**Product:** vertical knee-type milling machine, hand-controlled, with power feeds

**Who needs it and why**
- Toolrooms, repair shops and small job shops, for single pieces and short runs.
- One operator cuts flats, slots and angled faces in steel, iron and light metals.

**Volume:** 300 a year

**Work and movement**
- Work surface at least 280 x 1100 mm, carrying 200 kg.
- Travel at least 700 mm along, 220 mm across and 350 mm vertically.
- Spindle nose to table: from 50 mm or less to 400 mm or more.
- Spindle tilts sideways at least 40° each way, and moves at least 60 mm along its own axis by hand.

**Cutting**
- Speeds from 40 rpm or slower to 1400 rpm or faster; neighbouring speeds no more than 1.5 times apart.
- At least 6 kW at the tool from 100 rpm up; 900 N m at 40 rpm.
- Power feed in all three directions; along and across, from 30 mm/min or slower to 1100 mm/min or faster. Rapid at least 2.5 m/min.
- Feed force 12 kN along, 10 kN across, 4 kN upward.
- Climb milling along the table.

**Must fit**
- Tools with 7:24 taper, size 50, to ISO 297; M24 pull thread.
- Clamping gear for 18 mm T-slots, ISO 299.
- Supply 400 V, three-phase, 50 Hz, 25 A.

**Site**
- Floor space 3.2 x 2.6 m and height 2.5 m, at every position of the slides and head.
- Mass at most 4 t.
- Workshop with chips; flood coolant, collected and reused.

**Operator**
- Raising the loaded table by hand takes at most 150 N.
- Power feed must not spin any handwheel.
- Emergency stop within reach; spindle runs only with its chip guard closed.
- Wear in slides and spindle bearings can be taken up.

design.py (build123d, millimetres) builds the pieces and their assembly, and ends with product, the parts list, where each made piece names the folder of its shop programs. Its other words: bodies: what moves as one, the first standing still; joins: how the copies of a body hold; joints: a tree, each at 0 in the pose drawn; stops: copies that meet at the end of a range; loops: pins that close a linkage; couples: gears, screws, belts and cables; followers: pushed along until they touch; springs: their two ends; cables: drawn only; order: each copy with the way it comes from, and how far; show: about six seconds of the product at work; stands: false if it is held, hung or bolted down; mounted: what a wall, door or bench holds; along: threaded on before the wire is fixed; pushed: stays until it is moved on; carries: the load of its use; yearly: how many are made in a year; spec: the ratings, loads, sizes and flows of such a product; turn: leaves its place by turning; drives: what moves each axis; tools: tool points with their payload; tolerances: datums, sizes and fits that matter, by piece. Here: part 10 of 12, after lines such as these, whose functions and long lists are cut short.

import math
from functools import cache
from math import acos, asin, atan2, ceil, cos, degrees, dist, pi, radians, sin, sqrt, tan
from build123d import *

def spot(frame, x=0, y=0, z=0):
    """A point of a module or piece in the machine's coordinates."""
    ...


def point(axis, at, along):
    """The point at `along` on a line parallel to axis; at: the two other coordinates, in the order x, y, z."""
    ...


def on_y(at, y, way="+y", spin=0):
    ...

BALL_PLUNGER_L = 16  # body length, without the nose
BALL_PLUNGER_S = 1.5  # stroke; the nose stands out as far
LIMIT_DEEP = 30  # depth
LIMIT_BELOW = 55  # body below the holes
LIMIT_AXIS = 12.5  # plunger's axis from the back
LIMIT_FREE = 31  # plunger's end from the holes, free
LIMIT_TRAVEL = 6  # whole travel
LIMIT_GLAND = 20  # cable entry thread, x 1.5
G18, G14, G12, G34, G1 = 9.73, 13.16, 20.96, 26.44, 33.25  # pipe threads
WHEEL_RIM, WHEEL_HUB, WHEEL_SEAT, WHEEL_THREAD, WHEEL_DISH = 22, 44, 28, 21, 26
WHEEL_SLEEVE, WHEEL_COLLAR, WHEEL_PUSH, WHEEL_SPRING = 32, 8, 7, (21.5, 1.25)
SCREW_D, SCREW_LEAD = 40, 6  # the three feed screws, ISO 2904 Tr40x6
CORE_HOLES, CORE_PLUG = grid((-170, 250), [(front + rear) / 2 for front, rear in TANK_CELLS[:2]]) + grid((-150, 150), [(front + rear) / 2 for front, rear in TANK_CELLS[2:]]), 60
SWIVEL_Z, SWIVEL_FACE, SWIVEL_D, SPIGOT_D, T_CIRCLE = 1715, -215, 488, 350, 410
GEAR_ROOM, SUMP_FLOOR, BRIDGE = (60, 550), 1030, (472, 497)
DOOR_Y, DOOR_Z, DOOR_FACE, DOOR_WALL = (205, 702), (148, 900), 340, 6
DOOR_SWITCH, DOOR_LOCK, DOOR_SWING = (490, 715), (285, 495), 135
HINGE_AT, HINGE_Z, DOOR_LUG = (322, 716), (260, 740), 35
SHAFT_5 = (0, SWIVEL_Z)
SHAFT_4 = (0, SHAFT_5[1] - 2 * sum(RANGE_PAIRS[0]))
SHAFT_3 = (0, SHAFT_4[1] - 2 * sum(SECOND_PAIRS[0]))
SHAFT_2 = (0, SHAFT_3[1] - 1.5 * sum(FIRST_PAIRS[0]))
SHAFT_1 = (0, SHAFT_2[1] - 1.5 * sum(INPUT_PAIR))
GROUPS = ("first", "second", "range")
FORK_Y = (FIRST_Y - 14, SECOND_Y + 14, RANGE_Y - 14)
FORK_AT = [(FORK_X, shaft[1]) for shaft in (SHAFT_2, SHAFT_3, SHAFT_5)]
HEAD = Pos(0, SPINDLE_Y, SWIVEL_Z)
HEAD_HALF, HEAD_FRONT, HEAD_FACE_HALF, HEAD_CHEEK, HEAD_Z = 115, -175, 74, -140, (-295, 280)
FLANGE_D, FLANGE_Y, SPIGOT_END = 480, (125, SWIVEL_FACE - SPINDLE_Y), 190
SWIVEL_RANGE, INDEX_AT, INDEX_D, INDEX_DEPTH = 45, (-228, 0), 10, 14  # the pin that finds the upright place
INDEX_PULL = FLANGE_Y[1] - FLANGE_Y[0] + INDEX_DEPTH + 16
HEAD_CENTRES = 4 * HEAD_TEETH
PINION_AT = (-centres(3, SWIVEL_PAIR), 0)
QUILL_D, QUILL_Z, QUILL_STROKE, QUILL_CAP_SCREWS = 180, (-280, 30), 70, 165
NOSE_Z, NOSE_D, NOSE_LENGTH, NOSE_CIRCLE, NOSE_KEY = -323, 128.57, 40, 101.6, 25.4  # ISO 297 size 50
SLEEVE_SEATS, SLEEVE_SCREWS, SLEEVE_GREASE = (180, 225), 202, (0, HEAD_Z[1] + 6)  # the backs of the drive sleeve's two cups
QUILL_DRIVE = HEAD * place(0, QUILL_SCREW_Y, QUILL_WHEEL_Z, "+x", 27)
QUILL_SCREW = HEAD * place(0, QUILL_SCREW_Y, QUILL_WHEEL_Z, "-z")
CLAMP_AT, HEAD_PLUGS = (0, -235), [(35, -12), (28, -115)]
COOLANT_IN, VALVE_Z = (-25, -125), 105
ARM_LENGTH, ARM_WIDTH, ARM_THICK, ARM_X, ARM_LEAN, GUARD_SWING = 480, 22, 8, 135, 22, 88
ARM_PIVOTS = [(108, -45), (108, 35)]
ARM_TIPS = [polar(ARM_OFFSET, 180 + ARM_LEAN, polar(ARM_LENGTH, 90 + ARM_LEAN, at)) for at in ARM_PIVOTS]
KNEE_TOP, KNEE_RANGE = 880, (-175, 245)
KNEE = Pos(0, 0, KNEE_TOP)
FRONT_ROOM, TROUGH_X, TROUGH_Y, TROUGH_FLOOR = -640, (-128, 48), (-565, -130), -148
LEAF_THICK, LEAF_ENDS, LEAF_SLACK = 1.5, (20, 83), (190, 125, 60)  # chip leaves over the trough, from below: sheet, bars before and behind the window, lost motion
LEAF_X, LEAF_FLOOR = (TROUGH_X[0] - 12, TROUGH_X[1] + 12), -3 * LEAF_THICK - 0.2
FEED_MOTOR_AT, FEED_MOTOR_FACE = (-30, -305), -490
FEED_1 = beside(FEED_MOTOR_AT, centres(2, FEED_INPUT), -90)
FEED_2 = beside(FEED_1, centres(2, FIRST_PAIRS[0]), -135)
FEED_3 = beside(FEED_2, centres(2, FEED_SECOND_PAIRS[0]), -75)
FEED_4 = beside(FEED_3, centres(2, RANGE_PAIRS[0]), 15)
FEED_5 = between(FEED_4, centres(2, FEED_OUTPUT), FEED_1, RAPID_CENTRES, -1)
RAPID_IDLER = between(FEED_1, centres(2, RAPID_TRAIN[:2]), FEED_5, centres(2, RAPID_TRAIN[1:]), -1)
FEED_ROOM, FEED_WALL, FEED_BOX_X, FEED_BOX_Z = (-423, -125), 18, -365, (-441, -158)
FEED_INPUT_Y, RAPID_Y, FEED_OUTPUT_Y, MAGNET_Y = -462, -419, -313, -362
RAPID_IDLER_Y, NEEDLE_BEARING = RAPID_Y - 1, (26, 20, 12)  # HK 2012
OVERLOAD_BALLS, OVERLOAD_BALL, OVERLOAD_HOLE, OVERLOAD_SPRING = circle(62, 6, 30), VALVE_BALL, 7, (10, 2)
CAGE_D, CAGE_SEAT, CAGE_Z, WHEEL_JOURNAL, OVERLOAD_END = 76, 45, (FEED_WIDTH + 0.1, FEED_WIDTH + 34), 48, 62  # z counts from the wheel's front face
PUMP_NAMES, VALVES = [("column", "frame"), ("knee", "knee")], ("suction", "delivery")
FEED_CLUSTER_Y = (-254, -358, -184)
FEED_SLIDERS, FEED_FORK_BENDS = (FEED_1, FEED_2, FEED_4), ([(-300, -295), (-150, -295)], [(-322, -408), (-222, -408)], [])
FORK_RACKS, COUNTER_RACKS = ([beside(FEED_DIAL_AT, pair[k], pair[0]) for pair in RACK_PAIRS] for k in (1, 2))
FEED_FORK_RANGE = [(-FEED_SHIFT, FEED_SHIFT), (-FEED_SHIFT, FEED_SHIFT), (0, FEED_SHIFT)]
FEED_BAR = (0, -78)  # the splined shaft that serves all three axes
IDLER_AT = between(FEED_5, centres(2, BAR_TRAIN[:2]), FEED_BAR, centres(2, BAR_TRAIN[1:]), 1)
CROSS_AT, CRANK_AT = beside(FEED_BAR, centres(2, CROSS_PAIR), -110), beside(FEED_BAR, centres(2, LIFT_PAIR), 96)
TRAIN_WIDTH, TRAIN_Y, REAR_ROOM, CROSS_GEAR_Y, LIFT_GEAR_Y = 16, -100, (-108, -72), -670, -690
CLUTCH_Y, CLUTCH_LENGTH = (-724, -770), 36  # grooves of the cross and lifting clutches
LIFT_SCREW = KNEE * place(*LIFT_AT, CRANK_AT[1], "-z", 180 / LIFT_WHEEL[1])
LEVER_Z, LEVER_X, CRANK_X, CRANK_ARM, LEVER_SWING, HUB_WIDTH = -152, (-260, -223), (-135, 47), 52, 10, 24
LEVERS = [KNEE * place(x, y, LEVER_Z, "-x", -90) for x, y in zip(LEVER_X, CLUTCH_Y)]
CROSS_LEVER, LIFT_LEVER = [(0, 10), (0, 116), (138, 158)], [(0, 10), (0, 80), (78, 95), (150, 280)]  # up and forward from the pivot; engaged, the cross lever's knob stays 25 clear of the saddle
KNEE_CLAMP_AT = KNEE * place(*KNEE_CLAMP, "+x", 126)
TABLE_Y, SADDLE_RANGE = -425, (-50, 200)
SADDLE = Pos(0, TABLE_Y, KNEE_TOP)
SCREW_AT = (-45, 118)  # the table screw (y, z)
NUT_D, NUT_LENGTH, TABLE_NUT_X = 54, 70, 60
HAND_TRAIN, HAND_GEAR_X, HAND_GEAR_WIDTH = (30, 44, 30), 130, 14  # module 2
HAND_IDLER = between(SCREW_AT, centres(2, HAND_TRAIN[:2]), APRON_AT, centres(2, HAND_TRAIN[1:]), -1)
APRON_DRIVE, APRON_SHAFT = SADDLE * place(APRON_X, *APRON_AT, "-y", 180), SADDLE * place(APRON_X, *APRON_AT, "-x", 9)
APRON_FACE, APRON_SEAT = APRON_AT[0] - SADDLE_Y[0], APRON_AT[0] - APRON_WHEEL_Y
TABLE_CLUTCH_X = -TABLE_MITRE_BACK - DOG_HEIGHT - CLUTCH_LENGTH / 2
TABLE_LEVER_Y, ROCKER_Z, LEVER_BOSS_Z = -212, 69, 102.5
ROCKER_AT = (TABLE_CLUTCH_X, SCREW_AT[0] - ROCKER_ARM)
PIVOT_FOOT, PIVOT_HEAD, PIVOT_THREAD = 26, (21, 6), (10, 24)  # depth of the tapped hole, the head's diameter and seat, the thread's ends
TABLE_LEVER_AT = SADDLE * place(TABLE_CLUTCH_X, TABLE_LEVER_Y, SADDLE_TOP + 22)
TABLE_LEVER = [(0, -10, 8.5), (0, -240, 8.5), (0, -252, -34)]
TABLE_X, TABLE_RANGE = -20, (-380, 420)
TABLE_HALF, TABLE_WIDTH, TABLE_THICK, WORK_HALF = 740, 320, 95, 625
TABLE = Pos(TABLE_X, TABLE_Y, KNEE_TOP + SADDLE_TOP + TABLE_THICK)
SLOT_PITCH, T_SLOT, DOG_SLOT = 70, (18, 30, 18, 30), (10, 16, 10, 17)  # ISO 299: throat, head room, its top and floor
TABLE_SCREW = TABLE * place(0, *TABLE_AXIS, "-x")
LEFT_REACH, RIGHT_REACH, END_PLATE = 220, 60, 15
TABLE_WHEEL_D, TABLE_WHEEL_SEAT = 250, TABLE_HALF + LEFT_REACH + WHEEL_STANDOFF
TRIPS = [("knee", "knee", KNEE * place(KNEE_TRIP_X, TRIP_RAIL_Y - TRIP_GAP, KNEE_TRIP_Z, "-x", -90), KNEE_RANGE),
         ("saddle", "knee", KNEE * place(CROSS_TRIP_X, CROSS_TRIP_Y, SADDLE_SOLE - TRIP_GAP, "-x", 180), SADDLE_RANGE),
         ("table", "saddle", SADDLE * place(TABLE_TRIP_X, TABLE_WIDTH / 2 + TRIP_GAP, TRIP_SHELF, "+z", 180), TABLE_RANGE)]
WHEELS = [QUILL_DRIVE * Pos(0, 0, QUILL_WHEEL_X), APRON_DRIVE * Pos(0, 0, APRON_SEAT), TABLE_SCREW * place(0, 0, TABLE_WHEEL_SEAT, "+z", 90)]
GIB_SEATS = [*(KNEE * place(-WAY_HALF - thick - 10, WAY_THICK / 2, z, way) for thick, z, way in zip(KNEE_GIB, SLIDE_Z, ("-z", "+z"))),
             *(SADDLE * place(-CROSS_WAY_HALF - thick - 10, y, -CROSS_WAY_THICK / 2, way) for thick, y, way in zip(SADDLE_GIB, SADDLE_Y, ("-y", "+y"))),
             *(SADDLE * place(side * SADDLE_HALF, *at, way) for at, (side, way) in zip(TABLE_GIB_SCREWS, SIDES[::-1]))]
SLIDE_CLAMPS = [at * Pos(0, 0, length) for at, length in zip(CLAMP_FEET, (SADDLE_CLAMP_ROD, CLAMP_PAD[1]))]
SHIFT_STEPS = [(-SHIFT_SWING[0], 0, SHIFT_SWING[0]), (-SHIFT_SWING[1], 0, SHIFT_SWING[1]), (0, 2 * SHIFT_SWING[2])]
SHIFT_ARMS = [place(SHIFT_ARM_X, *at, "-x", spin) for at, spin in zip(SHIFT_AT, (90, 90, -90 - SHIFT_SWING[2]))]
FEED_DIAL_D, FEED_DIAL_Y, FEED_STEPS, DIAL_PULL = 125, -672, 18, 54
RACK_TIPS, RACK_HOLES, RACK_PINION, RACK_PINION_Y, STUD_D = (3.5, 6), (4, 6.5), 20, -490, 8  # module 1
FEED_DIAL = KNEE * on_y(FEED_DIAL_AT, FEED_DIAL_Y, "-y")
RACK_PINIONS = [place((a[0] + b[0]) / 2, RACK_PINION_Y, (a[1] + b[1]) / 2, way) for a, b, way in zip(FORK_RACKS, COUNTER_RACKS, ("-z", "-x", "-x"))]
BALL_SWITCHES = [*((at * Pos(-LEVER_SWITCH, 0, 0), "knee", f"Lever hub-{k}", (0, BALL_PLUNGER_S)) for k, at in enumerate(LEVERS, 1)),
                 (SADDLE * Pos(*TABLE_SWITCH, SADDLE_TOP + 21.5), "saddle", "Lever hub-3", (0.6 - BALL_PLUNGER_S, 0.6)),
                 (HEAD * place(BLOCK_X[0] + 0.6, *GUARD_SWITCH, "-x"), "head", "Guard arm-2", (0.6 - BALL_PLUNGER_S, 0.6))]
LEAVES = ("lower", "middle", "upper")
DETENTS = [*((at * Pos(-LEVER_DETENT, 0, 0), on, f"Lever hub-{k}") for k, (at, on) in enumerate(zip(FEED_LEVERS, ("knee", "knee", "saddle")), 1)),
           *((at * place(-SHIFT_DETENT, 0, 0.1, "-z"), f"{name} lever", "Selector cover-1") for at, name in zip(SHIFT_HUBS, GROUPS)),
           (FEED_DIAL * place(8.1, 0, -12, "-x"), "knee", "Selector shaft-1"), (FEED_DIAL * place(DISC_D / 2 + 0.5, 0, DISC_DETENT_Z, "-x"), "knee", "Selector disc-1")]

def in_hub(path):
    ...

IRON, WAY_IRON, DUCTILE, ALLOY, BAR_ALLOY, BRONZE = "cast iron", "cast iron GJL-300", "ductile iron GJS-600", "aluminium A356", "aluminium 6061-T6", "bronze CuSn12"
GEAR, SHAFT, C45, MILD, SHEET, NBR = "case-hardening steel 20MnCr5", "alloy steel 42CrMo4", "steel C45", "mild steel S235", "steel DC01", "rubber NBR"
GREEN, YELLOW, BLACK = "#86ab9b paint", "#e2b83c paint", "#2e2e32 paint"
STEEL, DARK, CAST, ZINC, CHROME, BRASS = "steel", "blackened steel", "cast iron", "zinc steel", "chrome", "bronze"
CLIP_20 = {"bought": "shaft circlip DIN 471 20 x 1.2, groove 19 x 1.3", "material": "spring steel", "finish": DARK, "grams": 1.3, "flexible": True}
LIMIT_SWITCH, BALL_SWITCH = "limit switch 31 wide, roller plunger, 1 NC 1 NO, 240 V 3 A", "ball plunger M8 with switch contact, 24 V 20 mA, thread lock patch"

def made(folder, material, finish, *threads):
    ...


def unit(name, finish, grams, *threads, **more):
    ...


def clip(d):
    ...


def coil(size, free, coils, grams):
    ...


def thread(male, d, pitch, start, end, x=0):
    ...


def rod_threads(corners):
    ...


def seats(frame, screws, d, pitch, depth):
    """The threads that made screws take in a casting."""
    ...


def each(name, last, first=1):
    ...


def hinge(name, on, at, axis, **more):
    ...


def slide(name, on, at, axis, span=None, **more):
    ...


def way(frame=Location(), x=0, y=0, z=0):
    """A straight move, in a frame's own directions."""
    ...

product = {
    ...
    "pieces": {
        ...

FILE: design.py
        "Lifting lever": made("lifting_lever", MILD, STEEL, *rod_threads(in_hub(LIFT_LEVER))),
        "Lever knob": unit("ball knob DIN 319 C40, M12, black", "black plastic", 42, thread(False, 12, 1.75, -17, 0)),
        "Feed motor housing": unit("IEC induction motor 100L B5, 2.2 kW, 1430 rpm, 230/400 V", "grey paint", 18480, material="aluminium"),
        "Feed motor cowl": unit("IEC induction motor 100L B5, 2.2 kW, 1430 rpm, 230/400 V", "grey paint", 630, material="steel"),
        "Feed motor shaft": unit("IEC induction motor 100L B5, 2.2 kW, 1430 rpm, 230/400 V", "steel", 1890),
        "Feed motor pinion": made("feed_motor_pinion", GEAR, STEEL),
        "Feed box": made("feed_box", IRON, GREEN),
        "Feed box gasket": made("feed_box_gasket", "card", "black rubber"),
        "Feed cover gasket": made("feed_cover_gasket", NBR, "black rubber"),
        "Feed bearing circlip": unit("bore circlip DIN 472 35 x 1.5", DARK, 3.5, material="spring steel", flexible=True),
        "Clutch bearing circlip": unit("bore circlip DIN 472 47 x 1.75", DARK, 7, material="spring steel", flexible=True),
        "Cup plug 35": unit("cup plug DIN 443 35", ZINC, 18, material="steel"),
        "Screw plug": unit("screw plug DIN 908 M14 x 1.5", DARK, 22, thread(True, 14, 1.5, 0, -12)),
        "Brush bracket": made("brush_bracket", SHEET, ZINC),
        "Clutch brush": unit("insulated plug brush M10 x 1 for slip rings in oil, 24 V 3 A", "brass", 20, thread(True, 10, 1, 6, 38)),
        "Lead gland": unit("cable gland with strain relief M12 x 1.5, for 4 to 7", ZINC, 15, thread(True, 12, 1.5, 0, -12)),
        "Overload hub": made("overload_hub", C45, STEEL, thread(True, CAGE_SEAT, 1.5, CAGE_Z[1] + 2, OVERLOAD_END)),
        "Ball cage": made("ball_cage", GEAR, STEEL),
        "Overload spring": coil(OVERLOAD_SPRING, 31.5, 8.5, 6),
        "Spring plate": made("spring_plate", C45, STEEL),
        "Overload nut": unit("self-locking slotted nut KM 9, M45 x 1.5, 65 x 10", DARK, 120, thread(False, CAGE_SEAT, 1.5, 0, 10)),
        "Feed input shaft": made("feed_input_shaft", SHAFT, STEEL),
        "Feed input wheel": made("feed_input_wheel", GEAR, STEEL),
        "Key 5x20": unit("parallel key DIN 6885 A 5 x 5 x 20", "steel", 4),
        "Rapid pinion": made("rapid_pinion", GEAR, STEEL),
        "Second feed shaft": made("second_feed_shaft", SHAFT, STEEL),
        "Third feed shaft": made("third_feed_shaft", SHAFT, STEEL),
        "Fourth feed shaft": made("fourth_feed_shaft", SHAFT, STEEL),
        "Feed gear 29": made("feed_gear_29", GEAR, STEEL),
        "Feed wheel 55": made("feed_wheel_55", GEAR, STEEL),
        "Feed gear 34": made("feed_gear_34", GEAR, STEEL),
        "Feed wheel 50": made("feed_wheel_50", GEAR, STEEL),
        "Feed gear 24": made("feed_gear_24", GEAR, STEEL),
        "Feed wheel 60": made("feed_wheel_60", GEAR, STEEL),
        "Feed gear 35": made("feed_gear_35", GEAR, STEEL),
        "Feed wheel 49": made("feed_wheel_49", GEAR, STEEL),
        "Feed gear 50": made("feed_gear_50", GEAR, STEEL),
        "Feed wheel 34": made("feed_wheel_34", GEAR, STEEL),
        "Feed gear 23": made("feed_gear_23", GEAR, STEEL),
        "Feed wheel 61": made("feed_wheel_61", GEAR, STEEL),
        "Feed pinion 18": made("feed_pinion_18", GEAR, STEEL),
        "Feed range wheel 72": made("feed_range_wheel_72", GEAR, STEEL),
        "Feed range wheel 30": made("feed_range_wheel_30", GEAR, STEEL),
        "Bearing 6202 outer ring": {"bought": "BEARING 6202"},
        "Bearing 6202 inner ring": {"bought": "BEARING 6202"},
        "Bearing 6204 outer ring": {"bought": "BEARING 6204"},
        "Bearing 6204 inner ring": {"bought": "BEARING 6204"},
        "Feed cluster hub": made("feed_cluster_hub", SHAFT, STEEL),
        "Feed range hub": made("feed_range_hub", SHAFT, STEEL),
        "Feed cluster key": unit("parallel key DIN 6885 A 5 x 5 x 38", "steel", 7),
        "Feed cluster circlip": clip(30),
        "Circlip 20": CLIP_20,
        "Clutch shaft": made("clutch_shaft", SHAFT, STEEL),
        "Magnetic clutch": unit("electromagnetic multi-disc clutch 82, splined bore 25, 50 N m, 24 V 20 W", "steel", 950),
        "Clutch armature": unit("electromagnetic multi-disc clutch 82, splined bore 25, 50 N m, 24 V 20 W", "steel", 230),
        "Rapid wheel": made("rapid_wheel", GEAR, STEEL),
        "Loose wheel bush": made("loose_wheel_bush", BRONZE, BRASS),
        "Overload hub bush": made("overload_hub_bush", BRONZE, BRASS),
        "Rapid idler": made("rapid_idler", GEAR, STEEL),
        "Needle bearing": unit("drawn cup needle bearing HK2012, 20 x 26 x 12", STEEL, 14, material="steel"),
        "Rapid idler stud": made("rapid_idler_stud", GEAR, STEEL),
        "Feed output wheel": made("feed_output_wheel", GEAR, STEEL),
        "Feed delivery gear": made("feed_delivery_gear", GEAR, STEEL),
        "Saddle": made("saddle", WAY_IRON, GREEN, *seats(SADDLE, GIB_SEATS[2:], 10, 1.5, 32)),
        "Saddle keeper": made("saddle_keeper", IRON, GREEN),
        "Saddle gib": made("saddle_gib", IRON, CAST),
        "Table gib": made("table_gib", IRON, CAST),
        "Cross bracket": made("cross_bracket", IRON, CAST),
        "Feed nut": made("feed_nut", BRONZE, BRASS, thread(False, SCREW_D, SCREW_LEAD, -8, NUT_LENGTH - 8)),
        "Sliding mitre gear": made("sliding_mitre_gear", GEAR, STEEL),
        "Upright shaft": made("upright_shaft", SHAFT, STEEL),
        "Nut housing": made("nut_housing", IRON, CAST),
        "Table mitre gear": made("table_mitre_gear", GEAR, STEEL),
        "Table mitre circlip": clip(54),
        "Table clutch": made("table_clutch", GEAR, STEEL),
        "Clutch rocker": made("clutch_rocker", C45, DARK),
        "Table lever shaft": made("table_lever_shaft", C45, STEEL),
        "Table lever": made("table_lever", MILD, STEEL, *rod_threads(TABLE_LEVER)),
        "Screw hand gear": made("screw_hand_gear", GEAR, STEEL),
        "Hand idler": made("hand_idler", GEAR, STEEL),
        "Hand idler stud": made("hand_idler_stud", BRONZE, BRASS),
        "Apron gear": made("apron_gear", GEAR, STEEL),
        "Apron shaft": made("apron_shaft", C45, STEEL),
        "Apron wheel shaft": made("apron_wheel_shaft", C45, STEEL, thread(True, 12, 1.75, APRON_SEAT + WHEEL_SEAT + 2.5, APRON_SEAT + WHEEL_SEAT + WHEEL_THREAD)),
        "Apron wheel bush": made("apron_wheel_bush", IRON, GREEN),
        "Table dial": made("table_dial", C45, STEEL),
        "Dial screw": {"bought": "ISO4026 M6x12"},
        "Apron handwheel": made("apron_handwheel", IRON, YELLOW),
        "Button plate": made("button_plate", SHEET, ZINC),
        "Oiling plate": made("oiling_plate", SHEET, "#8a827c paint"),
        "Saddle oiler": unit("flat-head oil nipple M10 x 1 with ball valve", "blackened steel", 15, thread(True, 10, 1, 0, -12)),
        "Emergency stop": unit("emergency stop button 22 mm, mushroom head, twist release, 2 NC, 24 V", "#d02a30 plastic", 80, thread(True, 22, 1, 0, -18)),
        "Saddle conduit fitting": unit("liquid-tight straight conduit fitting M20 x 1.5 with a three-hole sealing insert", "black paint", 90, thread(True, 20, 1.5, 0, -12), material="steel"),
        "Drain nipple": unit("hose fitting G1 x 32", "zinc steel", 150, thread(True, G1, 2.309, 0, -12)),
        "Table": made("table", WAY_IRON, CAST),
        "Table rule": made("table_rule", SHEET, BLACK),
        "Table stop": made("table_stop", C45, DARK),
        "Table strainer": made("table_strainer", SHEET, ZINC),
        "Dowel 8x30": {"bought": "ISO2338 8x30"},
        "Feed direction switch": unit("selector switch 22 mm, three maintained positions, 24 V 3 A, 2 NO", "black plastic", 55, thread(True, 22, 1, 0, -18)),
        "Saddle clamp rod": made("saddle_clamp_rod", C45, STEEL),
        "Left bracket": made("left_bracket", IRON, GREEN),
        "Right bracket": made("right_bracket", IRON, GREEN),
        "Cap screw M8x25": {"bought": "ISO4762 M8x25", "finish": DARK},
        "Table screw": made("table_screw", C45, STEEL, thread(True, SCREW_D, SCREW_LEAD, 10 - TABLE_HALF, TABLE_HALF - 10), thread(True, 30, 1.5, TABLE_HALF + LEFT_REACH - 17, TABLE_HALF + LEFT_REACH - 1),
                            thread(True, 30, 1.5, -TABLE_HALF - RIGHT_REACH - 5, 11 - TABLE_HALF - RIGHT_REACH), thread(True, 12, 1.75, TABLE_WHEEL_SEAT + WHEEL_SEAT + 2.5, TABLE_WHEEL_SEAT + WHEEL_SEAT + WHEEL_THREAD)),
        "Screw end cap": made("screw_end_cap", C45, DARK),
        "Button screw M5x20": {"bought": "ISO7380 M5x20"},
        "Table handwheel": made("table_handwheel", IRON, "#6b5230 paint"),
        "Selector cover": made("selector_cover", IRON, GREEN),
        "Shift shaft": made("shift_shaft", C45, STEEL),
        "Shift seal": unit("O-ring NBR 70, 12.5 x 2", "black rubber", 0.2, material=NBR),
        "Dial seal": unit("O-ring NBR 70, 15.5 x 2", "black rubber", 0.2, material=NBR),
        "Shift arm": made("shift_arm", C45, DARK),
        "Shift hub": made("shift_hub", C45, DARK),
        "Lever handle": made("lever_handle", C45, STEEL),
        "Detent body": unit("ball plunger M8 x 16, slot, steel, 15 to 30 N, thread lock patch", "blackened steel", 4.79, thread(True, 8, 1.25, -16, 0), material="mild steel"),
        "Detent ball": unit("ball plunger M8 x 16, slot, steel, 15 to 30 N, thread lock patch", "hardened steel", 0.372, material="hardened steel"),
        "Feed box cover": made("feed_box_cover", MILD, GREEN),
        "Selector block": made("selector_block", IRON, GREEN),
        "Selector bell": made("selector_bell", IRON, GREEN),
        "Fork rack": made("fork_rack", SHAFT, STEEL),
        "Counter rack": made("counter_rack", SHAFT, STEEL),
        "Rack pinion": made("rack_pinion", GEAR, STEEL),
        "Pinion stud": made("pinion_stud", C45, DARK),
        "Selector disc": made("selector_disc", SHAFT, STEEL),
        "Selector shaft": made("selector_shaft", C45, STEEL),
        "Feed dial": made("feed_dial", BAR_ALLOY, BLACK),
        "First feed fork": made("first_feed_fork", IRON, CAST),
        "Second feed fork": made("second_feed_fork", IRON, CAST),
        "Range feed fork": made("range_feed_fork", IRON, CAST),
        "Lower chip leaf": made("lower_chip_leaf", SHEET, DARK),
        "Middle chip leaf": made("middle_chip_leaf", SHEET, DARK),
        "Upper chip leaf": made("upper_chip_leaf", SHEET, DARK),
        "Dowel 12x45": {"bought": "ISO2338 12x45"},
        "Rocker pivot": made("rocker_pivot", C45, STEEL, thread(True, 16, 2, *PIVOT_THREAD)),
        "Backlash nut": made("backlash_nut", BRONZE, BRASS, thread(False, SCREW_D, SCREW_LEAD, -3, 45)),
        "Apron bush": unit("sintered bronze bush 14 x 18 x 22", "bronze", 15),
        "Trip dog": made("trip_dog", C45, DARK),
        "Dog nut": unit("T-slot nut DIN 508 M8 x 10", DARK, 12, thread(False, 8, 1.25, -DOG_SLOT[2] - 6, 6 - DOG_SLOT[2]), material="steel"),
        "Cap screw M8x20": {"bought": "ISO4762 M8x20"},
        "Trip bracket": made("trip_bracket", MILD, GREEN),
        "Limit switch": unit(LIMIT_SWITCH, "dark grey plastic", 95, {"male": False, "d": LIMIT_GLAND, "pitch": 1.5, "from": [0, -LIMIT_BELOW, LIMIT_DEEP / 2], "to": [0, 9 - LIMIT_BELOW, LIMIT_DEEP / 2]}),
        "Limit plunger": unit(LIMIT_SWITCH, STEEL, 13),
        "Switch screw": {"bought": "ISO4762 M4x40"},
        "Switch gland": unit("cable gland with strain relief M20 x 1.5, for 6 to 12", "black plastic", 9, thread(True, LIMIT_GLAND, 1.5, 0, -8)),
        "Ball switch": unit(BALL_SWITCH, DARK, 7, thread(True, 8, 1.25, -BALL_PLUNGER_L, 0), material="mild steel"),
        "Switch ball": unit(BALL_SWITCH, "hardened steel", 0.372, material="hardened steel"),
    },
    "bodies": {
        "frame": ["Base-1"],
        "right door": ["Right door-1", "Door lock-1", "Main switch-1", "Main switch knob-1", "Panel nut-1", "Door seal-1", "Earth terminal-3", "Cap screw M6x12-3"],
        "left door": ["Left door-1", "Door lock-2", *each("Panel nut", 6, 2), *each("Push button", 4), "Emergency stop-2", "Panel nut-9", "Door seal-2", "Earth terminal-4", "Cap screw M6x12-4"],
        "right lock": ["Door lock cam-1", "Lock tongue-1", "Cap screw M6x12-5"],
        "left lock": ["Door lock cam-2", "Lock tongue-2", "Cap screw M6x12-6"],
        "knee": ["Panel nut-7", "Bearing 51206 housing washer-1", "Knee-1", *each("Knee keeper", 2), *each("Keeper screw", 12), "Knee gib-1",
            *each("Knee wiper", 2), *each("Plate screw", 20, 17), *each("Gib screw", 2), "Knee face cover-1", *each("Cap screw M10x25", 38, 33), "Rapid button-1",
            "Junction rail-1", *each("Plate screw", 34, 33), "Terminal row-3",
            "Wiring cover-1", *each("Wiring cover screw", 4), "Oil glass-2", "Conduit elbow-3", "Knee clamp rod-1", *each("Screw bush", 2),
            *each("Bush 25", 2), *each("Face bush", 2), *each("Feed bar bush", 2), "Idler stud-1", "Circlip 20-24",
            *each("Bearing 51206 housing washer", 3, 2), *each("Lever stop pin", 2), "Feed motor housing-1", "Feed motor cowl-1", *each("Motor screw", 8, 5),
            "Feed box-1", *each("Cap screw M10x40", 8, 3), *each("Bearing 6202 outer ring", 8), *each("Bearing 6204 outer ring", 2), *each("Detent body", 2),
            "Detent body-7", "Feed box cover-1", *each("Cap screw M8x20", 10, 7), "Selector block-1", *each("Cap screw M8x25", 16, 13), "Selector bell-1",
            *each("Button screw M5x20", 7, 4), *each("Pinion stud", 3), "Dial seal-1", "Feed box gasket-1", "Feed cover gasket-1", *each("Feed bearing circlip", 8),
            *each("Clutch bearing circlip", 2), *each("Cup plug 35", 2), *each("Screw plug", 5, 3), "Brush bracket-1", *each("Cap screw M6x20", 24, 23),
            *each("Clutch brush", 2), "Lead gland-1", "Oil pump body-2", *each("Oil pump screw", 4, 3), "Plunger spring-2", "Suction spring-2", "Delivery spring-2",
            "Screw plug-2", "Set screw M6x6-2", "Oil strainer-2", *each("Oil elbow", 3, 2), *each("Ball oiler", 3, 2), *each("Limit switch", 2), *each("Switch screw", 4),
            *each("Switch gland", 2), *each("Ball switch", 2), *each("Ball oiler", 13, 11), "Oil filler-2", "Drain plug-2", *each("Dowel 8x30", 10, 9),
                 "Rapid idler stud-1", "Circlip 20-27", "Detent body-8", "Dowel 5x30-12"],
        **{f"{name} leaf": [f"{name.title()} chip leaf-1"] for name in LEAVES},
        **{f"{axis} limit": [f"Limit plunger-{k}"] for k, (axis, *_) in enumerate(TRIPS, 1)},
        **{f"ball switch {k}": [f"Switch ball-{k}"] for k in range(1, len(BALL_SWITCHES) + 1)},
        "saddle": ["Panel nut-8", *each("Saddle wiper", 2), *each("Plate screw", 28, 21), *each("Gib screw", 6, 3), "Lever stop pin-3", "Saddle-1",
            *each("Saddle keeper", 2), *each("Keeper screw", 22, 13), "Saddle gib-1", "Table gib-1", "Cross bracket-1", *each("Cap screw M12x40", 9, 6),
            *each("Feed nut", 2), "Nut housing-1", *each("Cap screw M12x40", 14, 10), "Rocker pivot-1", "Hand idler stud-1", "Apron wheel bush-1", "Button plate-1",
            "Oiling plate-1", *each("Plate screw", 14, 9), "Saddle oiler-1", "Emergency stop-1", "Saddle conduit fitting-1", "Drain nipple-1", "Hose clip-2",
            *each("Panel nut", 12, 10), *each("Push button", 6, 5), "Feed direction switch-1", "Saddle clamp rod-1", "Clamp pad-2", *each("Set screw M6x6", 5, 4),
                   *each("Dowel 10x55", 7, 6), *each("Dowel 8x30", 8, 7),
                   "Detent body-3", *each("Ball oiler", 10, 4), *each("Dowel 12x45", 4, 3), "Backlash nut-1", *each("Cap screw M6x20", 28, 25), *each("Apron bush", 2),
            *each("Trip dog", 4, 3), *each("Dog nut", 4, 3), *each("Cap screw M8x20", 4, 3), "Trip bracket-1", *each("Cap screw M6x20", 30, 29), "Limit switch-3",
            *each("Switch screw", 6, 5), "Switch gland-3", "Lead gland-2", "Ball switch-3"],
        "shaft 1": ["Input shaft-1", "Input pinion-1", *each("Circlip 34", 2), *each("Bearing 6305 inner ring", 2), "Coupling key-1", "Coupling gearbox hub-1",
            "Coupling spider-1", "Coupling motor hub-1", "Main motor shaft-1", "Column eccentric-1", *each("Circlip 34", 12, 11)],
        "shaft 2": ["Second shaft-1", "Input wheel-1", *each("Circlip 34", 4, 3), *each("Bearing 6305 inner ring", 4, 3)],
        "shaft 3": ["Third shaft-1", "Speed wheel 55-1", "Speed wheel 50-1", "Speed wheel 60-1", *each("Circlip 34", 10, 5), *each("Bearing 6305 inner ring", 6, 5)],
        "shaft 4": ["Fourth shaft-1", "Speed wheel 37-1", "Speed wheel 26-1", "Speed wheel 46-1", "Range gear 60-1", *each("Circlip 52", 6), *each("Circlip 95", 2),
            "Bearing 6305 inner ring-7", "Bearing 6211 inner ring-1"],
        "shaft 5": ["Output shaft-1", "Bearing 6311 inner ring-1", "Bearing 6208 inner ring-1", "Output bevel-1", "Bevel washer-1", "Cap screw M12x40-1"],
        "first cluster": ["Cluster hub-1", "Cluster key-1", "Circlip 48-1", "Speed gear 29-1", "Speed gear 34-1", "Speed gear 24-1"],
        "second cluster": ["Cluster hub-2", "Cluster key-2", "Circlip 48-2", "Speed gear 27-1", "Speed gear 38-1", "Speed gear 18-1"],
        "range cluster": ["Range wheel 72-1", "Range wheel 30-1", "Range hub-1", "Range circlip-1"],
        "first fork": ["Speed fork-1"],
        "second fork": ["Speed fork-2"],
        "range fork": ["Range fork-1"],
        **{f"{name} plunger": [f"Oil plunger-{k}"] for k, (name, _) in enumerate(PUMP_NAMES, 1)},
        **{f"{name} {valve} valve": [f"Steel ball-{2 * k + j}"] for k, (name, _) in enumerate(PUMP_NAMES) for j, valve in enumerate(VALVES, 1)},
        "head": ["Head-1", *each("Swivel bolt", 4), *each("Swivel washer", 4), *each("Swivel nut", 4), "Ball oiler-1", "Bevel carrier-1", *each("Cap screw M12x40", 5, 2), *each("Dowel 12x45", 2), "Grease nipple-1",
            *each("Bearing 33206 outer ring", 2), *each("Carrier circlip", 2), "Sleeve housing-1", *each("Bearing 32014 outer ring", 2), "Head cap-1", *each("Head cap screw", 4),
            "Quill screw bush-1", "Quill wheel bush-1", "Clamp pad-1", *each("Head plug", 2), "Quill scale-1", "Data plate-1", *each("Plate screw", 8),
            "Coolant nipple-1", "Coolant valve body-1", "Coolant nozzle-1", "Guard block-1", "Ball switch-4", *each("Cap screw M10x40", 2), *each("Dowel 8x30", 2),
            *each("Arm pivot bolt", 2), *each("Arm disc spring", 2), *each("Arm nut", 2)],
        "swivel pinion": ["Swivel pinion-1", "Circlip 20-25"],
        "head shaft": ["Head shaft-1", "Head bevel-1", "Head gear-1", *each("Head fitting ring", 2), *each("Bearing 33206 inner ring", 2)],
        "drive sleeve": ["Drive sleeve-1", *each("Bearing 32014 inner ring", 2), "Sleeve nut-1"],
        "quill": ["Quill-1", "Quill cap-1", *each("Cap screw M6x20", 18, 13), "Quill ring nut-1", "Quill seal-1", "Bearing NN3020 outer ring-1", *each("Bearing 7016 outer ring", 2),
            "Outer fitting ring-1", "Quill nut-1", *each("Quill nut screw", 2), "Quill pointer-1"],
        "spindle": ["Spindle-1", *each("Drive key", 2), *each("Cap screw M10x25", 32, 31), "Drawbar-1", "Front fitting ring-1", "Bearing NN3020 inner ring-1",
            "Roller bearing spacer-1", "Roller bearing nut-1", *each("Bearing 7016 inner ring", 2), "Inner fitting ring-1", "Thrust nut-1"],
        "quill screw": ["Quill screw-1", "Lock nut M12-1", "Small mitre gear-1", "Gear pin-1"],
        "quill wheel": ["Small mitre gear-2", "Gear pin-2", "Quill wheel shaft-1", "Quill dial-1", "Quill handwheel-1", "Key 6x20-1", "Wheel washer-1", "Lock nut M12-2",
            "Wheel handle-1", "Dial screw-3"],
        "apron wheel shaft": ["Small mitre gear-3", "Gear pin-3", "Dowel 6x40-7", "Wheel spring-1", "Wheel washer-2", "Lock nut M12-3", "Apron wheel shaft-1", "Table dial-1", "Dial screw-4"],
        "apron wheel": ["Apron handwheel-1", "Wheel sleeve-1", "Wheel handle-2"],
        "table wheel": ["Table handwheel-1", "Wheel sleeve-2", "Wheel handle-3"],
        "apron shaft": ["Small mitre gear-4", "Gear pin-4", "Apron gear-1", "Gear pin-5", "Apron shaft-1"],
        "table screw": ["Dowel 6x40-8", "Wheel spring-2", "Wheel washer-3", "Lock nut M12-4", *each("Screw lock nut", 3, 2), "Table dial-2", "Dial screw-5", "Table screw-1",
            "Bearing 51206 shaft washer-4", "Bearing 51206 balls-4", "Bearing 51206 shaft washer-5", "Bearing 51206 balls-5"],
        "quill clamp": ["Clamp lever-1"],
        "index pin": ["Index pin-1"],
        "coolant valve": ["Coolant valve plug-1"],
        "guard arm": ["Guard arm-1"],
        "upper guard arm": ["Guard arm-2"],
        "guard": [*each("Arm tip bolt", 2), *each("Arm disc spring", 4, 3), *each("Arm nut", 4, 3), "Guard lug-1", "Guard bar-1", "Guard-1", "Guard window-1",
            *each("Guard knob", 2), "Guard grip-1", *each("Plate screw", 16, 15)],
        "lifting screw": ["Lifting screw-1", "Dowel 10x55-5", "Bearing 51206 shaft washer-1", "Bearing 51206 balls-1", "Lifting bevel wheel-1", "Circlip 25-11"],
        "knee clamp": ["Knee clamp screw-1", "Lever handle-1"],
        "saddle clamp": ["Clamp lever-2"],
        "table clamp": ["Clamp lever-3"],
        "table": [*each("Screw bush", 4, 3), "Table-1", "Table rule-1", *each("Plate screw", 32, 29), *each("Cap screw M12x40", 16, 15), "Left bracket-1", "Right bracket-1",
            *each("Cap screw M8x25", 12), *each("Bearing 51206 housing washer", 5, 4), "Screw end cap-1", *each("Button screw M5x20", 3),
            *each("Trip dog", 6, 5), *each("Dog nut", 6, 5), *each("Cap screw M8x20", 6, 5), *each("Table stop", 2), *each("Table strainer", 2), *each("Cup plug 35", 4, 3), *each("Dowel 8x30", 6, 3)],
        "feed bar": ["Feed bar-1", "Feed bar wheel-1", "Cross feed pinion-1", "Lifting pinion-1", *each("Circlip 25", 6)],
        "feed idler": ["Feed idler-1"],
        "cross screw": ["Cross screw-1", "Bearing 51206 shaft washer-2", "Bearing 51206 balls-2", "Bearing 51206 shaft washer-3", "Bearing 51206 balls-3", "Screw lock nut-1",
            *each("Circlip 25", 8, 7), "Knee dial-1", "Crank dog-1", "Dowel 6x50-1", "Dial screw-1"],
        "cross gear": ["Cross clutch gear-1", "Bush 25-3"],
        "crank shaft": ["Crank shaft-1", *each("Circlip 25", 10, 9), "Lifting bevel pinion-1", "Circlip 25-12", "Knee dial-2", "Crank dog-2", "Dowel 6x50-2",
            "Dial screw-2"],
        "lifting gear": ["Lifting clutch gear-1", *each("Bush 25", 5, 4)],
        "cross clutch": ["Axis clutch-1"],
        "lifting clutch": ["Axis clutch-2"],
        "upright shaft": [*each("Feed mitre gear", 2), *each("Circlip 25", 14, 13), "Upright shaft-1"],
        "cross lever": ["Cross lever shaft-1", "Lever hub-1", "Dowel 5x30-1", "Clutch crank-1", "Crank pin-1", "Dowel 5x30-4", "Cross lever-1", "Lever knob-1"],
        "lifting lever": ["Lifting lever shaft-1", "Lever hub-2", "Dowel 5x30-2", "Clutch crank-2", "Crank pin-2", "Dowel 5x30-5", "Lifting lever-1", "Lever knob-2"],
        "table lever": ["Lever hub-3", "Dowel 5x30-3", "Clutch crank-3", "Crank pin-3", "Dowel 5x30-6", "Lever knob-3", "Table lever shaft-1", "Table lever-1"],
        "feed motor": ["Feed motor shaft-1", "Feed motor pinion-1", "Set screw M6x6-3"],
        "feed shaft 1": ["Feed input shaft-1", "Feed input wheel-1", "Key 5x20-1", "Rapid pinion-1", *each("Bearing 6202 inner ring", 2), *each("Circlip 20", 2),
            "Knee eccentric-1", *each("Circlip 20", 22, 21)],
        "feed shaft 2": ["Second feed shaft-1", "Feed wheel 55-1", "Feed wheel 50-1", "Feed wheel 60-1", *each("Bearing 6202 inner ring", 4, 3),
            *each("Circlip 20", 8, 3)],
        "feed shaft 3": ["Third feed shaft-1", "Feed wheel 49-1", "Feed wheel 34-1", "Feed wheel 61-1", "Feed pinion 18-2", "Feed wheel 60-2",
            *each("Bearing 6202 inner ring", 6, 5), *each("Circlip 20", 18, 9)],
        "feed shaft 4": ["Fourth feed shaft-1", "Feed pinion 18-1", *each("Bearing 6202 inner ring", 8, 7), *each("Circlip 20", 20, 19)],
        "first feed cluster": ["Feed gear 29-1", "Feed gear 34-1", "Feed gear 24-1", "Feed cluster hub-1", "Feed cluster key-1", "Feed cluster circlip-1"],
        "second feed cluster": ["Feed gear 35-1", "Feed gear 50-1", "Feed gear 23-1", "Feed cluster hub-2", "Feed cluster key-2", "Feed cluster circlip-2"],
        "range feed cluster": ["Feed range wheel 72-1", "Feed range wheel 30-1", "Feed range hub-1", "Key 5x20-2", "Feed cluster circlip-3"],
        "feed shaft 5": [*each("Bearing 6204 inner ring", 2), "Clutch shaft-1", *each("Magnetic clutch", 2), "Clutch armature-2", *each("Overload hub bush", 2), "Feed output wheel-1",
            "Overload hub-1", "Ball cage-1", "Key 6x20-2", *each("Steel ball", 10, 5), *each("Overload spring", 6), "Spring plate-1", "Overload nut-1",
            "Circlip 20-26", "Feed delivery gear-1", "Circlip 20-23"],
        "rapid wheel": ["Clutch armature-1", "Rapid wheel-1", "Loose wheel bush-1"],
        "rapid idler": ["Rapid idler-1", "Needle bearing-1"],
        "sliding mitre": ["Sliding mitre gear-1", "Circlip 48-3"],
        "table mitre": ["Table mitre gear-1", "Table mitre circlip-1"],
        "table clutch": ["Table clutch-1"],
        "rocker": ["Clutch rocker-1", "Crank pin-7"],
        "hand gear": ["Screw hand gear-1"],
        "hand idler": ["Hand idler-1"],
        "first lever": ["Shift shaft-1", "Shift arm-1", "Crank pin-4", "Dowel 5x30-7", "Shift hub-1", "Dowel 6x50-3", "Lever handle-2", "Detent body-4"],
        "second lever": ["Shift shaft-2", "Shift arm-2", "Crank pin-5", "Dowel 5x30-8", "Shift hub-2", "Dowel 6x50-4", "Lever handle-3", "Detent body-5"],
        "range lever": ["Shift shaft-3", "Shift arm-3", "Crank pin-6", "Dowel 5x30-9", "Shift hub-3", "Dowel 6x50-5", "Lever handle-4", "Detent body-6"],
        "detent 1": ["Detent ball-1"],
        "detent 2": ["Detent ball-2"],
        "detent 3": ["Detent ball-3"],
        "detent 4": ["Detent ball-4"],
        "detent 5": ["Detent ball-5"],
        "detent 6": ["Detent ball-6"],
        "detent 7": ["Detent ball-7"],
        "detent 8": ["Detent ball-8"],
        "first feed fork": ["Fork rack-1", "First feed fork-1", "Set screw M6x6-6"],
        "second feed fork": ["Fork rack-2", "Second feed fork-1", "Set screw M6x6-7"],
        "range feed fork": ["Fork rack-3", "Range feed fork-1", "Set screw M6x6-8"],
        "first counter rack": ["Counter rack-1"],
        "second counter rack": ["Counter rack-2"],
        "range counter rack": ["Counter rack-3"],
        "first rack pinion": ["Rack pinion-1"],
        "second rack pinion": ["Rack pinion-2"],
        "range rack pinion": ["Rack pinion-3"],
        "feed dial": ["Selector disc-1", "Selector shaft-1", "Feed dial-1", *each("Dowel 5x30", 11, 10)],
    },
    "joins": [
        ["Drain cap-1", "Base-1", "press"],
        *[[copy, "Base-1", "press"] for copy in each("Core plug", len(CORE_HOLES))],
        *[[copy, "Feed box-1", "press"] for copy in each("Cup plug 35", 2)],
        ["Door seal-1", "Right door-1", "glue"],
        ["Door seal-2", "Left door-1", "glue"],
        ["Hatch grommet-1", "Pump hatch-1", "snap"],
        *[[a, b, "press"] for a, b in zip(each("Dowel 10x55", 4), each("Hinge block", 4))],
        *[[copy, "Mounting rail-3", "snap"] for copy in each("Motor breaker", 3)],
        ["Control breaker-1", "Mounting rail-3", "snap"],
        ["Control supply-1", "Mounting rail-2", "snap"],
        ["Safety relay-1", "Mounting rail-2", "snap"],
        ["Terminal row-1", "Mounting rail-1", "snap"],
        ["Terminal row-2", "Mounting rail-4", "snap"],
        ["Terminal row-3", "Junction rail-1", "snap"],
        *[[copy, "Mounting rail-5", "snap"] for copy in each("Contactor", 6, 4)],
        *[[copy, "Mounting rail-6", "snap"] for copy in each("Contactor", 3)],
        ["Brake module-1", "Mounting rail-6", "snap"],
        ["Relay module-1", "Mounting rail-5", "snap"],
        *[[copy, "Column-1", "press"] for copy in each("Shaft plug", 4)],
        *[[copy, "Column-1", "press"] for copy in each("Rear shaft plug", 2)],
        ["Input seal-1", "Column-1", "press"],
        ["Coupling gearbox hub-1", "Input shaft-1", "press"],
        ["Coupling motor hub-1", "Main motor shaft-1", "press"],
        ["Speed fork rod-1", "Column-1", "press"],
        ["Speed fork rod-2", "Column-1", "press"],
        ["Range fork rod-1", "Column-1", "press"],
        ["Dowel 6x40-1", "Speed fork rod-1", "press"],
        ["Dowel 6x40-2", "Speed fork rod-1", "press"],
        ["Dowel 6x40-3", "Speed fork rod-2", "press"],
        ["Dowel 6x40-4", "Speed fork rod-2", "press"],
        ["Dowel 6x40-5", "Range fork rod-1", "press"],
        ["Dowel 6x40-6", "Range fork rod-1", "press"],
        ["Ball oiler-1", "Head-1", "press"],
        *[[copy, "Head-1", "press"] for copy in each("Dowel 12x45", 2)],
        ["Head oil jet-1", "Oil rail-1", "press"],
        ["Hose clip-1", "Drain elbow-1", "clamp"], ["Hose clip-2", "Drain nipple-1", "clamp"],
        ["Quill seal-1", "Quill ring nut-1", "press"],
        ["Quill pointer-1", "Quill nut-1", "press"],
        ["Quill screw bush-1", "Head-1", "press"],
        ["Quill wheel bush-1", "Head-1", "press"],
        *[[a, b, "press"] for a, b in zip(each("Gear pin", 4), each("Small mitre gear", 4))],
        ["Drawbar-1", "Spindle-1", "rests"],
        ["Coolant nozzle-1", "Coolant valve body-1", "crimp"],
        *[[copy, "Guard block-1", "press"] for copy in each("Dowel 8x30", 2)],
        ["Guard lug-1", "Guard bar-1", "weld"],
        ["Guard window-1", "Guard-1", "glue"],
        ["Dowel 10x55-5", "Lifting screw-1", "press"],
        ["Lever handle-1", "Knee clamp screw-1", "press"],
        *[[copy, "Knee-1", "press"] for copy in each("Screw bush", 2)],
        *[[copy, "Knee-1", "press"] for copy in each("Bush 25", 2)],
        *[[copy, "Knee face cover-1", "press"] for copy in each("Face bush", 2)],
        ["Feed bar bush-1", "Knee-1", "press"],
        ["Feed bar bush-2", "Knee face cover-1", "press"],
        ["Idler stud-1", "Knee-1", "press"],
        *[[a, b, "press"] for a, b in zip(each("Dowel 6x50", 2), each("Crank dog", 2))],
        *[[a, b, "press"] for a, b in zip(each("Dowel 5x30", 3), each("Lever hub", 3))],
        *[[copy, "Knee-1", "press"] for copy in each("Lever stop pin", 2)],
        *[[a, b, "press"] for a, b in zip(each("Crank pin", 3), each("Clutch crank", 3))],

        *[[a, b, "press"] for a, b in zip(each("Dowel 5x30", 6, 4), each("Clutch crank", 3))],
        ["Feed motor pinion-1", "Feed motor shaft-1", "press"],
        ["Feed input wheel-1", "Feed input shaft-1", "press"],
        ["Loose wheel bush-1", "Rapid wheel-1", "press"],
        *[[copy, "Overload hub-1", "press"] for copy in each("Overload hub bush", 2)],
        ["Needle bearing-1", "Rapid idler-1", "press"],
        ["Rapid idler stud-1", "Feed box-1", "press"],
        ["Clutch armature-1", "Rapid wheel-1", "press"],
        ["Clutch armature-2", "Overload hub-1", "press"],
        ["Feed nut-1", "Cross bracket-1", "press"],
        ["Feed nut-2", "Nut housing-1", "press"],
        ["Dowel 12x45-3", "Cross bracket-1", "press"],
        ["Dowel 12x45-4", "Nut housing-1", "press"],
        *[[copy, "Knee-1", "press"] for copy in [*each("Ball oiler", 3, 2), *each("Ball oiler", 13, 11), *each("Dowel 8x30", 10, 9)]],
        *[[copy, "Saddle-1", "press"] for copy in [*each("Ball oiler", 10, 4), *each("Apron bush", 2)]],
        *[[copy, "Saddle-1", "press"] for copy in [*each("Dowel 10x55", 7, 6), *each("Dowel 8x30", 8, 7), "Lever stop pin-3", "Apron wheel bush-1"]],
        ["Crank pin-7", "Clutch rocker-1", "press"],
        ["Hand idler stud-1", "Nut housing-1", "press"],
        ["Gear pin-5", "Apron gear-1", "press"],
        ["Screw bush-3", "Left bracket-1", "press"],
        ["Screw bush-4", "Right bracket-1", "press"],
        *[[copy, "Table-1", "press"] for copy in [*each("Cup plug 35", 4, 3), *each("Dowel 8x30", 6, 3)]],
        *[[copy, "Table-1", "rests"] for copy in each("Table strainer", 2)],
        ["Wheel sleeve-1", "Apron handwheel-1", "press"], ["Dowel 6x40-7", "Apron wheel shaft-1", "press"],
        ["Wheel sleeve-2", "Table handwheel-1", "press"], ["Dowel 6x40-8", "Table screw-1", "press"],
        ["Bush 25-3", "Cross clutch gear-1", "press"],
        *[[copy, "Lifting clutch gear-1", "press"] for copy in each("Bush 25", 5, 4)],
        *[[a, b, "press"] for a, b in zip(each("Crank pin", 6, 4), each("Shift arm", 3))],
        *[[a, b, "press"] for a, b in zip(each("Dowel 5x30", 9, 7), each("Shift arm", 3))],
        *[[a, b, "press"] for a, b in zip(each("Dowel 6x50", 5, 3), each("Shift hub", 3))],
        *[[a, b, "press"] for a, b in zip(each("Lever handle", 4, 2), each("Shift hub", 3))],
        *[[copy, "Selector block-1", "press"] for copy in each("Pinion stud", 3)],
        ["Dowel 5x30-10", "Selector disc-1", "press"],
        ["Dowel 5x30-11", "Feed dial-1", "press"],
        ["Dowel 5x30-12", "Selector bell-1", "press"],
        ["Bearing 6305 outer ring-1", "Column-1", "press"], ["Bearing 6305 inner ring-1", "Input shaft-1", "press"],
        ["Bearing 6305 outer ring-2", "Column-1", "press"], ["Bearing 6305 inner ring-2", "Input shaft-1", "press"],
        ["Bearing 6305 outer ring-3", "Column-1", "press"], ["Bearing 6305 inner ring-3", "Second shaft-1", "press"],
        ["Bearing 6305 outer ring-4", "Column-1", "press"], ["Bearing 6305 inner ring-4", "Second shaft-1", "press"],
        ["Bearing 6305 outer ring-5", "Column-1", "press"], ["Bearing 6305 inner ring-5", "Third shaft-1", "press"],
        ["Bearing 6305 outer ring-6", "Column-1", "press"], ["Bearing 6305 inner ring-6", "Third shaft-1", "press"],
        ["Bearing 6305 outer ring-7", "Column-1", "press"], ["Bearing 6305 inner ring-7", "Fourth shaft-1", "press"],
        ["Bearing 6211 outer ring-1", "Column-1", "press"], ["Bearing 6211 inner ring-1", "Fourth shaft-1", "press"],
        ["Bearing 6311 outer ring-1", "Column-1", "press"], ["Bearing 6311 inner ring-1", "Output shaft-1", "press"],
        ["Bearing 6208 outer ring-1", "Column-1", "press"], ["Bearing 6208 inner ring-1", "Output shaft-1", "press"],
        ["Bearing 33206 outer ring-1", "Bevel carrier-1", "press"], ["Bearing 33206 inner ring-1", "Head shaft-1", "press"],
        ["Bearing 33206 outer ring-2", "Bevel carrier-1", "press"], ["Bearing 33206 inner ring-2", "Head shaft-1", "press"],
        ["Bearing 32014 outer ring-1", "Sleeve housing-1", "press"], ["Bearing 32014 inner ring-1", "Drive sleeve-1", "press"],
        ["Bearing 32014 outer ring-2", "Sleeve housing-1", "press"], ["Bearing 32014 inner ring-2", "Drive sleeve-1", "press"],
        ["Bearing NN3020 outer ring-1", "Quill-1", "press"], ["Bearing NN3020 inner ring-1", "Spindle-1", "press"],
        ["Bearing 7016 outer ring-1", "Quill-1", "press"], ["Bearing 7016 inner ring-1", "Spindle-1", "press"],
        ["Bearing 7016 outer ring-2", "Quill-1", "press"], ["Bearing 7016 inner ring-2", "Spindle-1", "press"],
        ["Bearing 51206 housing washer-1", "Knee-1", "press"], ["Bearing 51206 shaft washer-1", "Lifting screw-1", "press"],
        ["Bearing 51206 housing washer-2", "Knee-1", "press"], ["Bearing 51206 shaft washer-2", "Cross screw-1", "press"],
        ["Bearing 51206 housing washer-3", "Knee-1", "press"], ["Bearing 51206 shaft washer-3", "Cross screw-1", "press"],
        ["Bearing 6202 outer ring-1", "Feed box-1", "press"], ["Bearing 6202 inner ring-1", "Feed input shaft-1", "press"],
        ["Bearing 6202 outer ring-2", "Feed box-1", "press"], ["Bearing 6202 inner ring-2", "Feed input shaft-1", "press"],
        ["Bearing 6202 outer ring-3", "Feed box-1", "press"], ["Bearing 6202 inner ring-3", "Second feed shaft-1", "press"],
        ["Bearing 6202 outer ring-4", "Feed box-1", "press"], ["Bearing 6202 inner ring-4", "Second feed shaft-1", "press"],
        ["Bearing 6202 outer ring-5", "Feed box-1", "press"], ["Bearing 6202 inner ring-5", "Third feed shaft-1", "press"],
        ["Bearing 6202 outer ring-6", "Feed box-1", "press"], ["Bearing 6202 inner ring-6", "Third feed shaft-1", "press"],
        ["Bearing 6202 outer ring-7", "Feed box-1", "press"], ["Bearing 6202 inner ring-7", "Fourth feed shaft-1", "press"],
        ["Bearing 6202 outer ring-8", "Feed box-1", "press"], ["Bearing 6202 inner ring-8", "Fourth feed shaft-1", "press"],
        ["Bearing 6204 outer ring-1", "Feed box-1", "press"], ["Bearing 6204 inner ring-1", "Clutch shaft-1", "press"],
        ["Bearing 6204 outer ring-2", "Feed box-1", "press"], ["Bearing 6204 inner ring-2", "Clutch shaft-1", "press"],
        ["Bearing 51206 housing washer-4", "Left bracket-1", "press"], ["Bearing 51206 shaft washer-4", "Table screw-1", "press"],
        ["Bearing 51206 housing washer-5", "Right bracket-1", "press"], ["Bearing 51206 shaft washer-5", "Table screw-1", "press"],
    ],
    "joints": [
        hinge("right door", "frame", (*HINGE_AT, HINGE_Z[0]), "+z", range=[0, DOOR_SWING], after={"right lock": 90}, holds_by="hand"),
        hinge("left door", "frame", (-HINGE_AT[0], HINGE_AT[1], HINGE_Z[0]), "-z", range=[0, DOOR_SWING], after={"left lock": 90}, holds_by="hand"),
        hinge("right lock", "right door", (DOOR_FACE, *DOOR_LOCK), "+x", range=[0, 90], holds_by=["Door lock cam-1", "Door lock-1"]),
        hinge("left lock", "left door", (-DOOR_FACE, *DOOR_LOCK), "+x", range=[0, 90], holds_by=["Door lock cam-2", "Door lock-2"]),
        *[hinge(f"shaft {k}", "frame", point("y", at, GEAR_ROOM[0]), "+y") for k, at in enumerate((SHAFT_1, SHAFT_2, SHAFT_3, SHAFT_4, SHAFT_5), 1)],
        *[slide(f"{name} fork", "frame", point("y", at, y), "+y") for name, at, y in zip(GROUPS, FORK_AT, FORK_Y)],
        *[slide(f"{name} cluster", f"shaft {k}", (0, y, at[1]), "+y") for name, k, at, y in zip(GROUPS, (2, 3, 5), FORK_AT, FORK_Y)],
        hinge("head", "frame", point("y", SHAFT_5, SWIVEL_FACE), "+y", range=[-SWIVEL_RANGE, SWIVEL_RANGE], after={"index pin": INDEX_PULL}, holds_by=["Swivel bolt-1", "Column-1"]),
        slide("index pin", "head", spot(HEAD * on_y(INDEX_AT, FLANGE_Y[0])), "-y", (0, INDEX_PULL), loose=True),
        hinge("swivel pinion", "head", spot(HEAD, PINION_AT[0], FLANGE_Y[1]), "+y"),
        slide("quill", "head", spot(HEAD), "+z", (-QUILL_STROKE, 0), after={"quill clamp": 90}, holds_by=["Clamp pad-1", "Quill-1"]),
        hinge("quill clamp", "head", spot(HEAD, -HEAD_HALF, *CLAMP_AT), "-x", type="screw", pitch=2, range=[0, 90]),
        hinge("quill screw", "head", spot(QUILL_SCREW), "+z"),
        hinge("quill wheel", "head", spot(QUILL_DRIVE), "+x"),
        hinge("spindle", "quill", spot(HEAD, z=NOSE_Z), "+z"),
        hinge("drive sleeve", "head", spot(HEAD, z=SLEEVE_SEATS[0]), "+z"),
        hinge("head shaft", "head", spot(HEAD, y=HEAD_CENTRES), "+z"),
        hinge("coolant valve", "head", spot(HEAD, -HEAD_HALF, COOLANT_IN[1], VALVE_Z), "-x", range=[0, 90], holds_by=["Coolant valve plug-1", "Coolant valve body-1"]),
        hinge("guard arm", "head", spot(HEAD, ARM_X, *ARM_PIVOTS[0]), "+x", range=[0, GUARD_SWING], holds_by=["Arm disc spring-1", "Guard arm-1"]),
        hinge("upper guard arm", "head", spot(HEAD, ARM_X, *ARM_PIVOTS[1]), "+x"),
        hinge("guard", "guard arm", spot(HEAD, ARM_X, *ARM_TIPS[0]), "+x"),
        slide("knee", "frame", spot(KNEE), "+z", KNEE_RANGE, after={"knee clamp": 40}),
        hinge("knee clamp", "knee", spot(KNEE_CLAMP_AT), "+x", type="screw", pitch=2.5, range=[0, 40]),
        hinge("lifting screw", "knee", spot(LIFT_SCREW), "+z"),
        *[hinge(name, "knee", spot(KNEE * on_y(at, FRONT_ROOM)), "+y") for name, at in (("crank shaft", CRANK_AT), ("lifting gear", CRANK_AT), ("cross screw", CROSS_AT), ("cross gear", CROSS_AT), ("feed bar", FEED_BAR))],
        slide("cross clutch", "cross screw", spot(KNEE * on_y(CROSS_AT, CLUTCH_Y[0])), "+y"),
        slide("lifting clutch", "crank shaft", spot(KNEE * on_y(CRANK_AT, CLUTCH_Y[1])), "+y"),
        hinge("cross lever", "knee", spot(LEVERS[0]), "-x", range=[0, LEVER_SWING], holds_by=["Detent ball-1", "Lever hub-1"]),
        hinge("lifting lever", "knee", spot(LEVERS[1]), "-x", range=[0, LEVER_SWING], holds_by=["Detent ball-2", "Lever hub-2"]),
        hinge("feed idler", "knee", spot(KNEE * on_y(IDLER_AT, TRAIN_Y)), "+y"),
        hinge("feed motor", "knee", spot(KNEE * on_y(FEED_MOTOR_AT, FEED_MOTOR_FACE)), "+y"),
        hinge("rapid wheel", "knee", spot(KNEE * on_y(FEED_5, RAPID_Y)), "+y"),
        hinge("rapid idler", "knee", spot(KNEE * on_y(RAPID_IDLER, RAPID_IDLER_Y)), "+y"),
        *[hinge(f"feed shaft {k}", "knee", spot(KNEE * on_y(at, FEED_ROOM[0])), "+y") for k, at in enumerate((FEED_1, FEED_2, FEED_3, FEED_4, FEED_5), 1)],
        *[slide(f"{name} feed cluster", f"feed shaft {k}", spot(KNEE * on_y(at, y)), "+y") for name, k, at, y in zip(GROUPS, (1, 2, 4), FEED_SLIDERS, FEED_CLUSTER_Y)],
        slide("saddle", "knee", spot(SADDLE), "+y", SADDLE_RANGE, after={"saddle clamp": 90}),
        hinge("saddle clamp", "saddle", spot(SLIDE_CLAMPS[0]), "-x", type="screw", pitch=2, range=[0, 90]),
        slide("table", "saddle", spot(TABLE), "+x", TABLE_RANGE, after={"table clamp": 90}),
        hinge("table clamp", "saddle", spot(SLIDE_CLAMPS[1]), "+y", type="screw", pitch=2, range=[0, 90]),
        hinge("table screw", "table", spot(TABLE_SCREW), "+x"),
        hinge("table mitre", "saddle", spot(SADDLE, 0, *SCREW_AT), "+x"),
        slide("table clutch", "table mitre", spot(SADDLE, TABLE_CLUTCH_X, *SCREW_AT), "-x"),
        hinge("upright shaft", "saddle", spot(SADDLE, 0, *SCREW_AT), "+z"),
        hinge("sliding mitre", "saddle", spot(SADDLE * on_y(FEED_BAR, 0)), "+y"),
        hinge("hand gear", "saddle", spot(SADDLE, HAND_GEAR_X, *SCREW_AT), "+x"),
        hinge("hand idler", "saddle", spot(SADDLE, HAND_GEAR_X, *HAND_IDLER), "+x"),
        hinge("apron shaft", "saddle", spot(APRON_SHAFT), "+x"),
        hinge("apron wheel shaft", "saddle", spot(APRON_DRIVE), "+y"),
        hinge("apron wheel", "saddle", spot(WHEELS[1]), "+y", type="turn-slide", range=[0, WHEEL_PUSH], holds_by="hand"),
        hinge("table wheel", "table", spot(WHEELS[2]), "+x", type="turn-slide", range=[0, WHEEL_PUSH], holds_by="hand"),
        hinge("table lever", "saddle", spot(TABLE_LEVER_AT), "+z", range=[0, LEVER_SWING], holds_by=["Detent ball-3", "Lever hub-3"]),
        hinge("rocker", "saddle", spot(SADDLE, *ROCKER_AT, ROCKER_Z), "+z"),
        *[hinge(f"{name} lever", "frame", spot(at), "-x", range=[steps[0], steps[-1]], holds_by=[f"Detent ball-{k}", "Selector cover-1"]) for k, (name, at, steps) in enumerate(zip(GROUPS, SHIFT_ARMS, SHIFT_STEPS), 4)],
        *[{**slide(f"detent {k}", on, spot(at), "-z", (0, BALL_PLUNGER_S)), "axis": way(at, z=-1)} for k, (at, on, _) in enumerate(DETENTS, 1)],
        *[{**slide(f"ball switch {k}", on, spot(at), "-z", travel), "axis": way(at, z=-1)} for k, (at, on, _, travel) in enumerate(BALL_SWITCHES, 1)],
        *[{**slide(f"{axis} limit", on, spot(at, 0, LIMIT_FREE, LIMIT_AXIS), "-y", (0, LIMIT_TRAVEL)), "axis": way(at, y=-1)} for axis, on, at, _ in TRIPS],
        *[slide(f"{name} leaf", "knee", spot(KNEE, TROUGH_X[0], TROUGH_Y[0], LEAF_FLOOR), "+y", (-3, SADDLE_RANGE[1] - SADDLE_RANGE[0] - slack + 3)) for name, slack in zip(LEAVES, LEAF_SLACK)],
        hinge("feed dial", "knee", spot(FEED_DIAL), "-y", type="turn-slide", range=[0, DIAL_PULL], after={"feed dial.slide": DIAL_PULL}, holds_by=["Detent ball-7", "Selector shaft-1"]),
        *[slide(f"{name} feed fork", "knee", spot(KNEE * on_y(at, RACK_PINION_Y)), "+y", span, after={"feed dial.slide": DIAL_PULL}) for name, at, span in zip(GROUPS, FORK_RACKS, FEED_FORK_RANGE)],
        *[hinge(f"{name} rack pinion", "knee", spot(KNEE * at), axis) for name, at, axis in zip(GROUPS, RACK_PINIONS, ("-z", "-x", "-x"))],
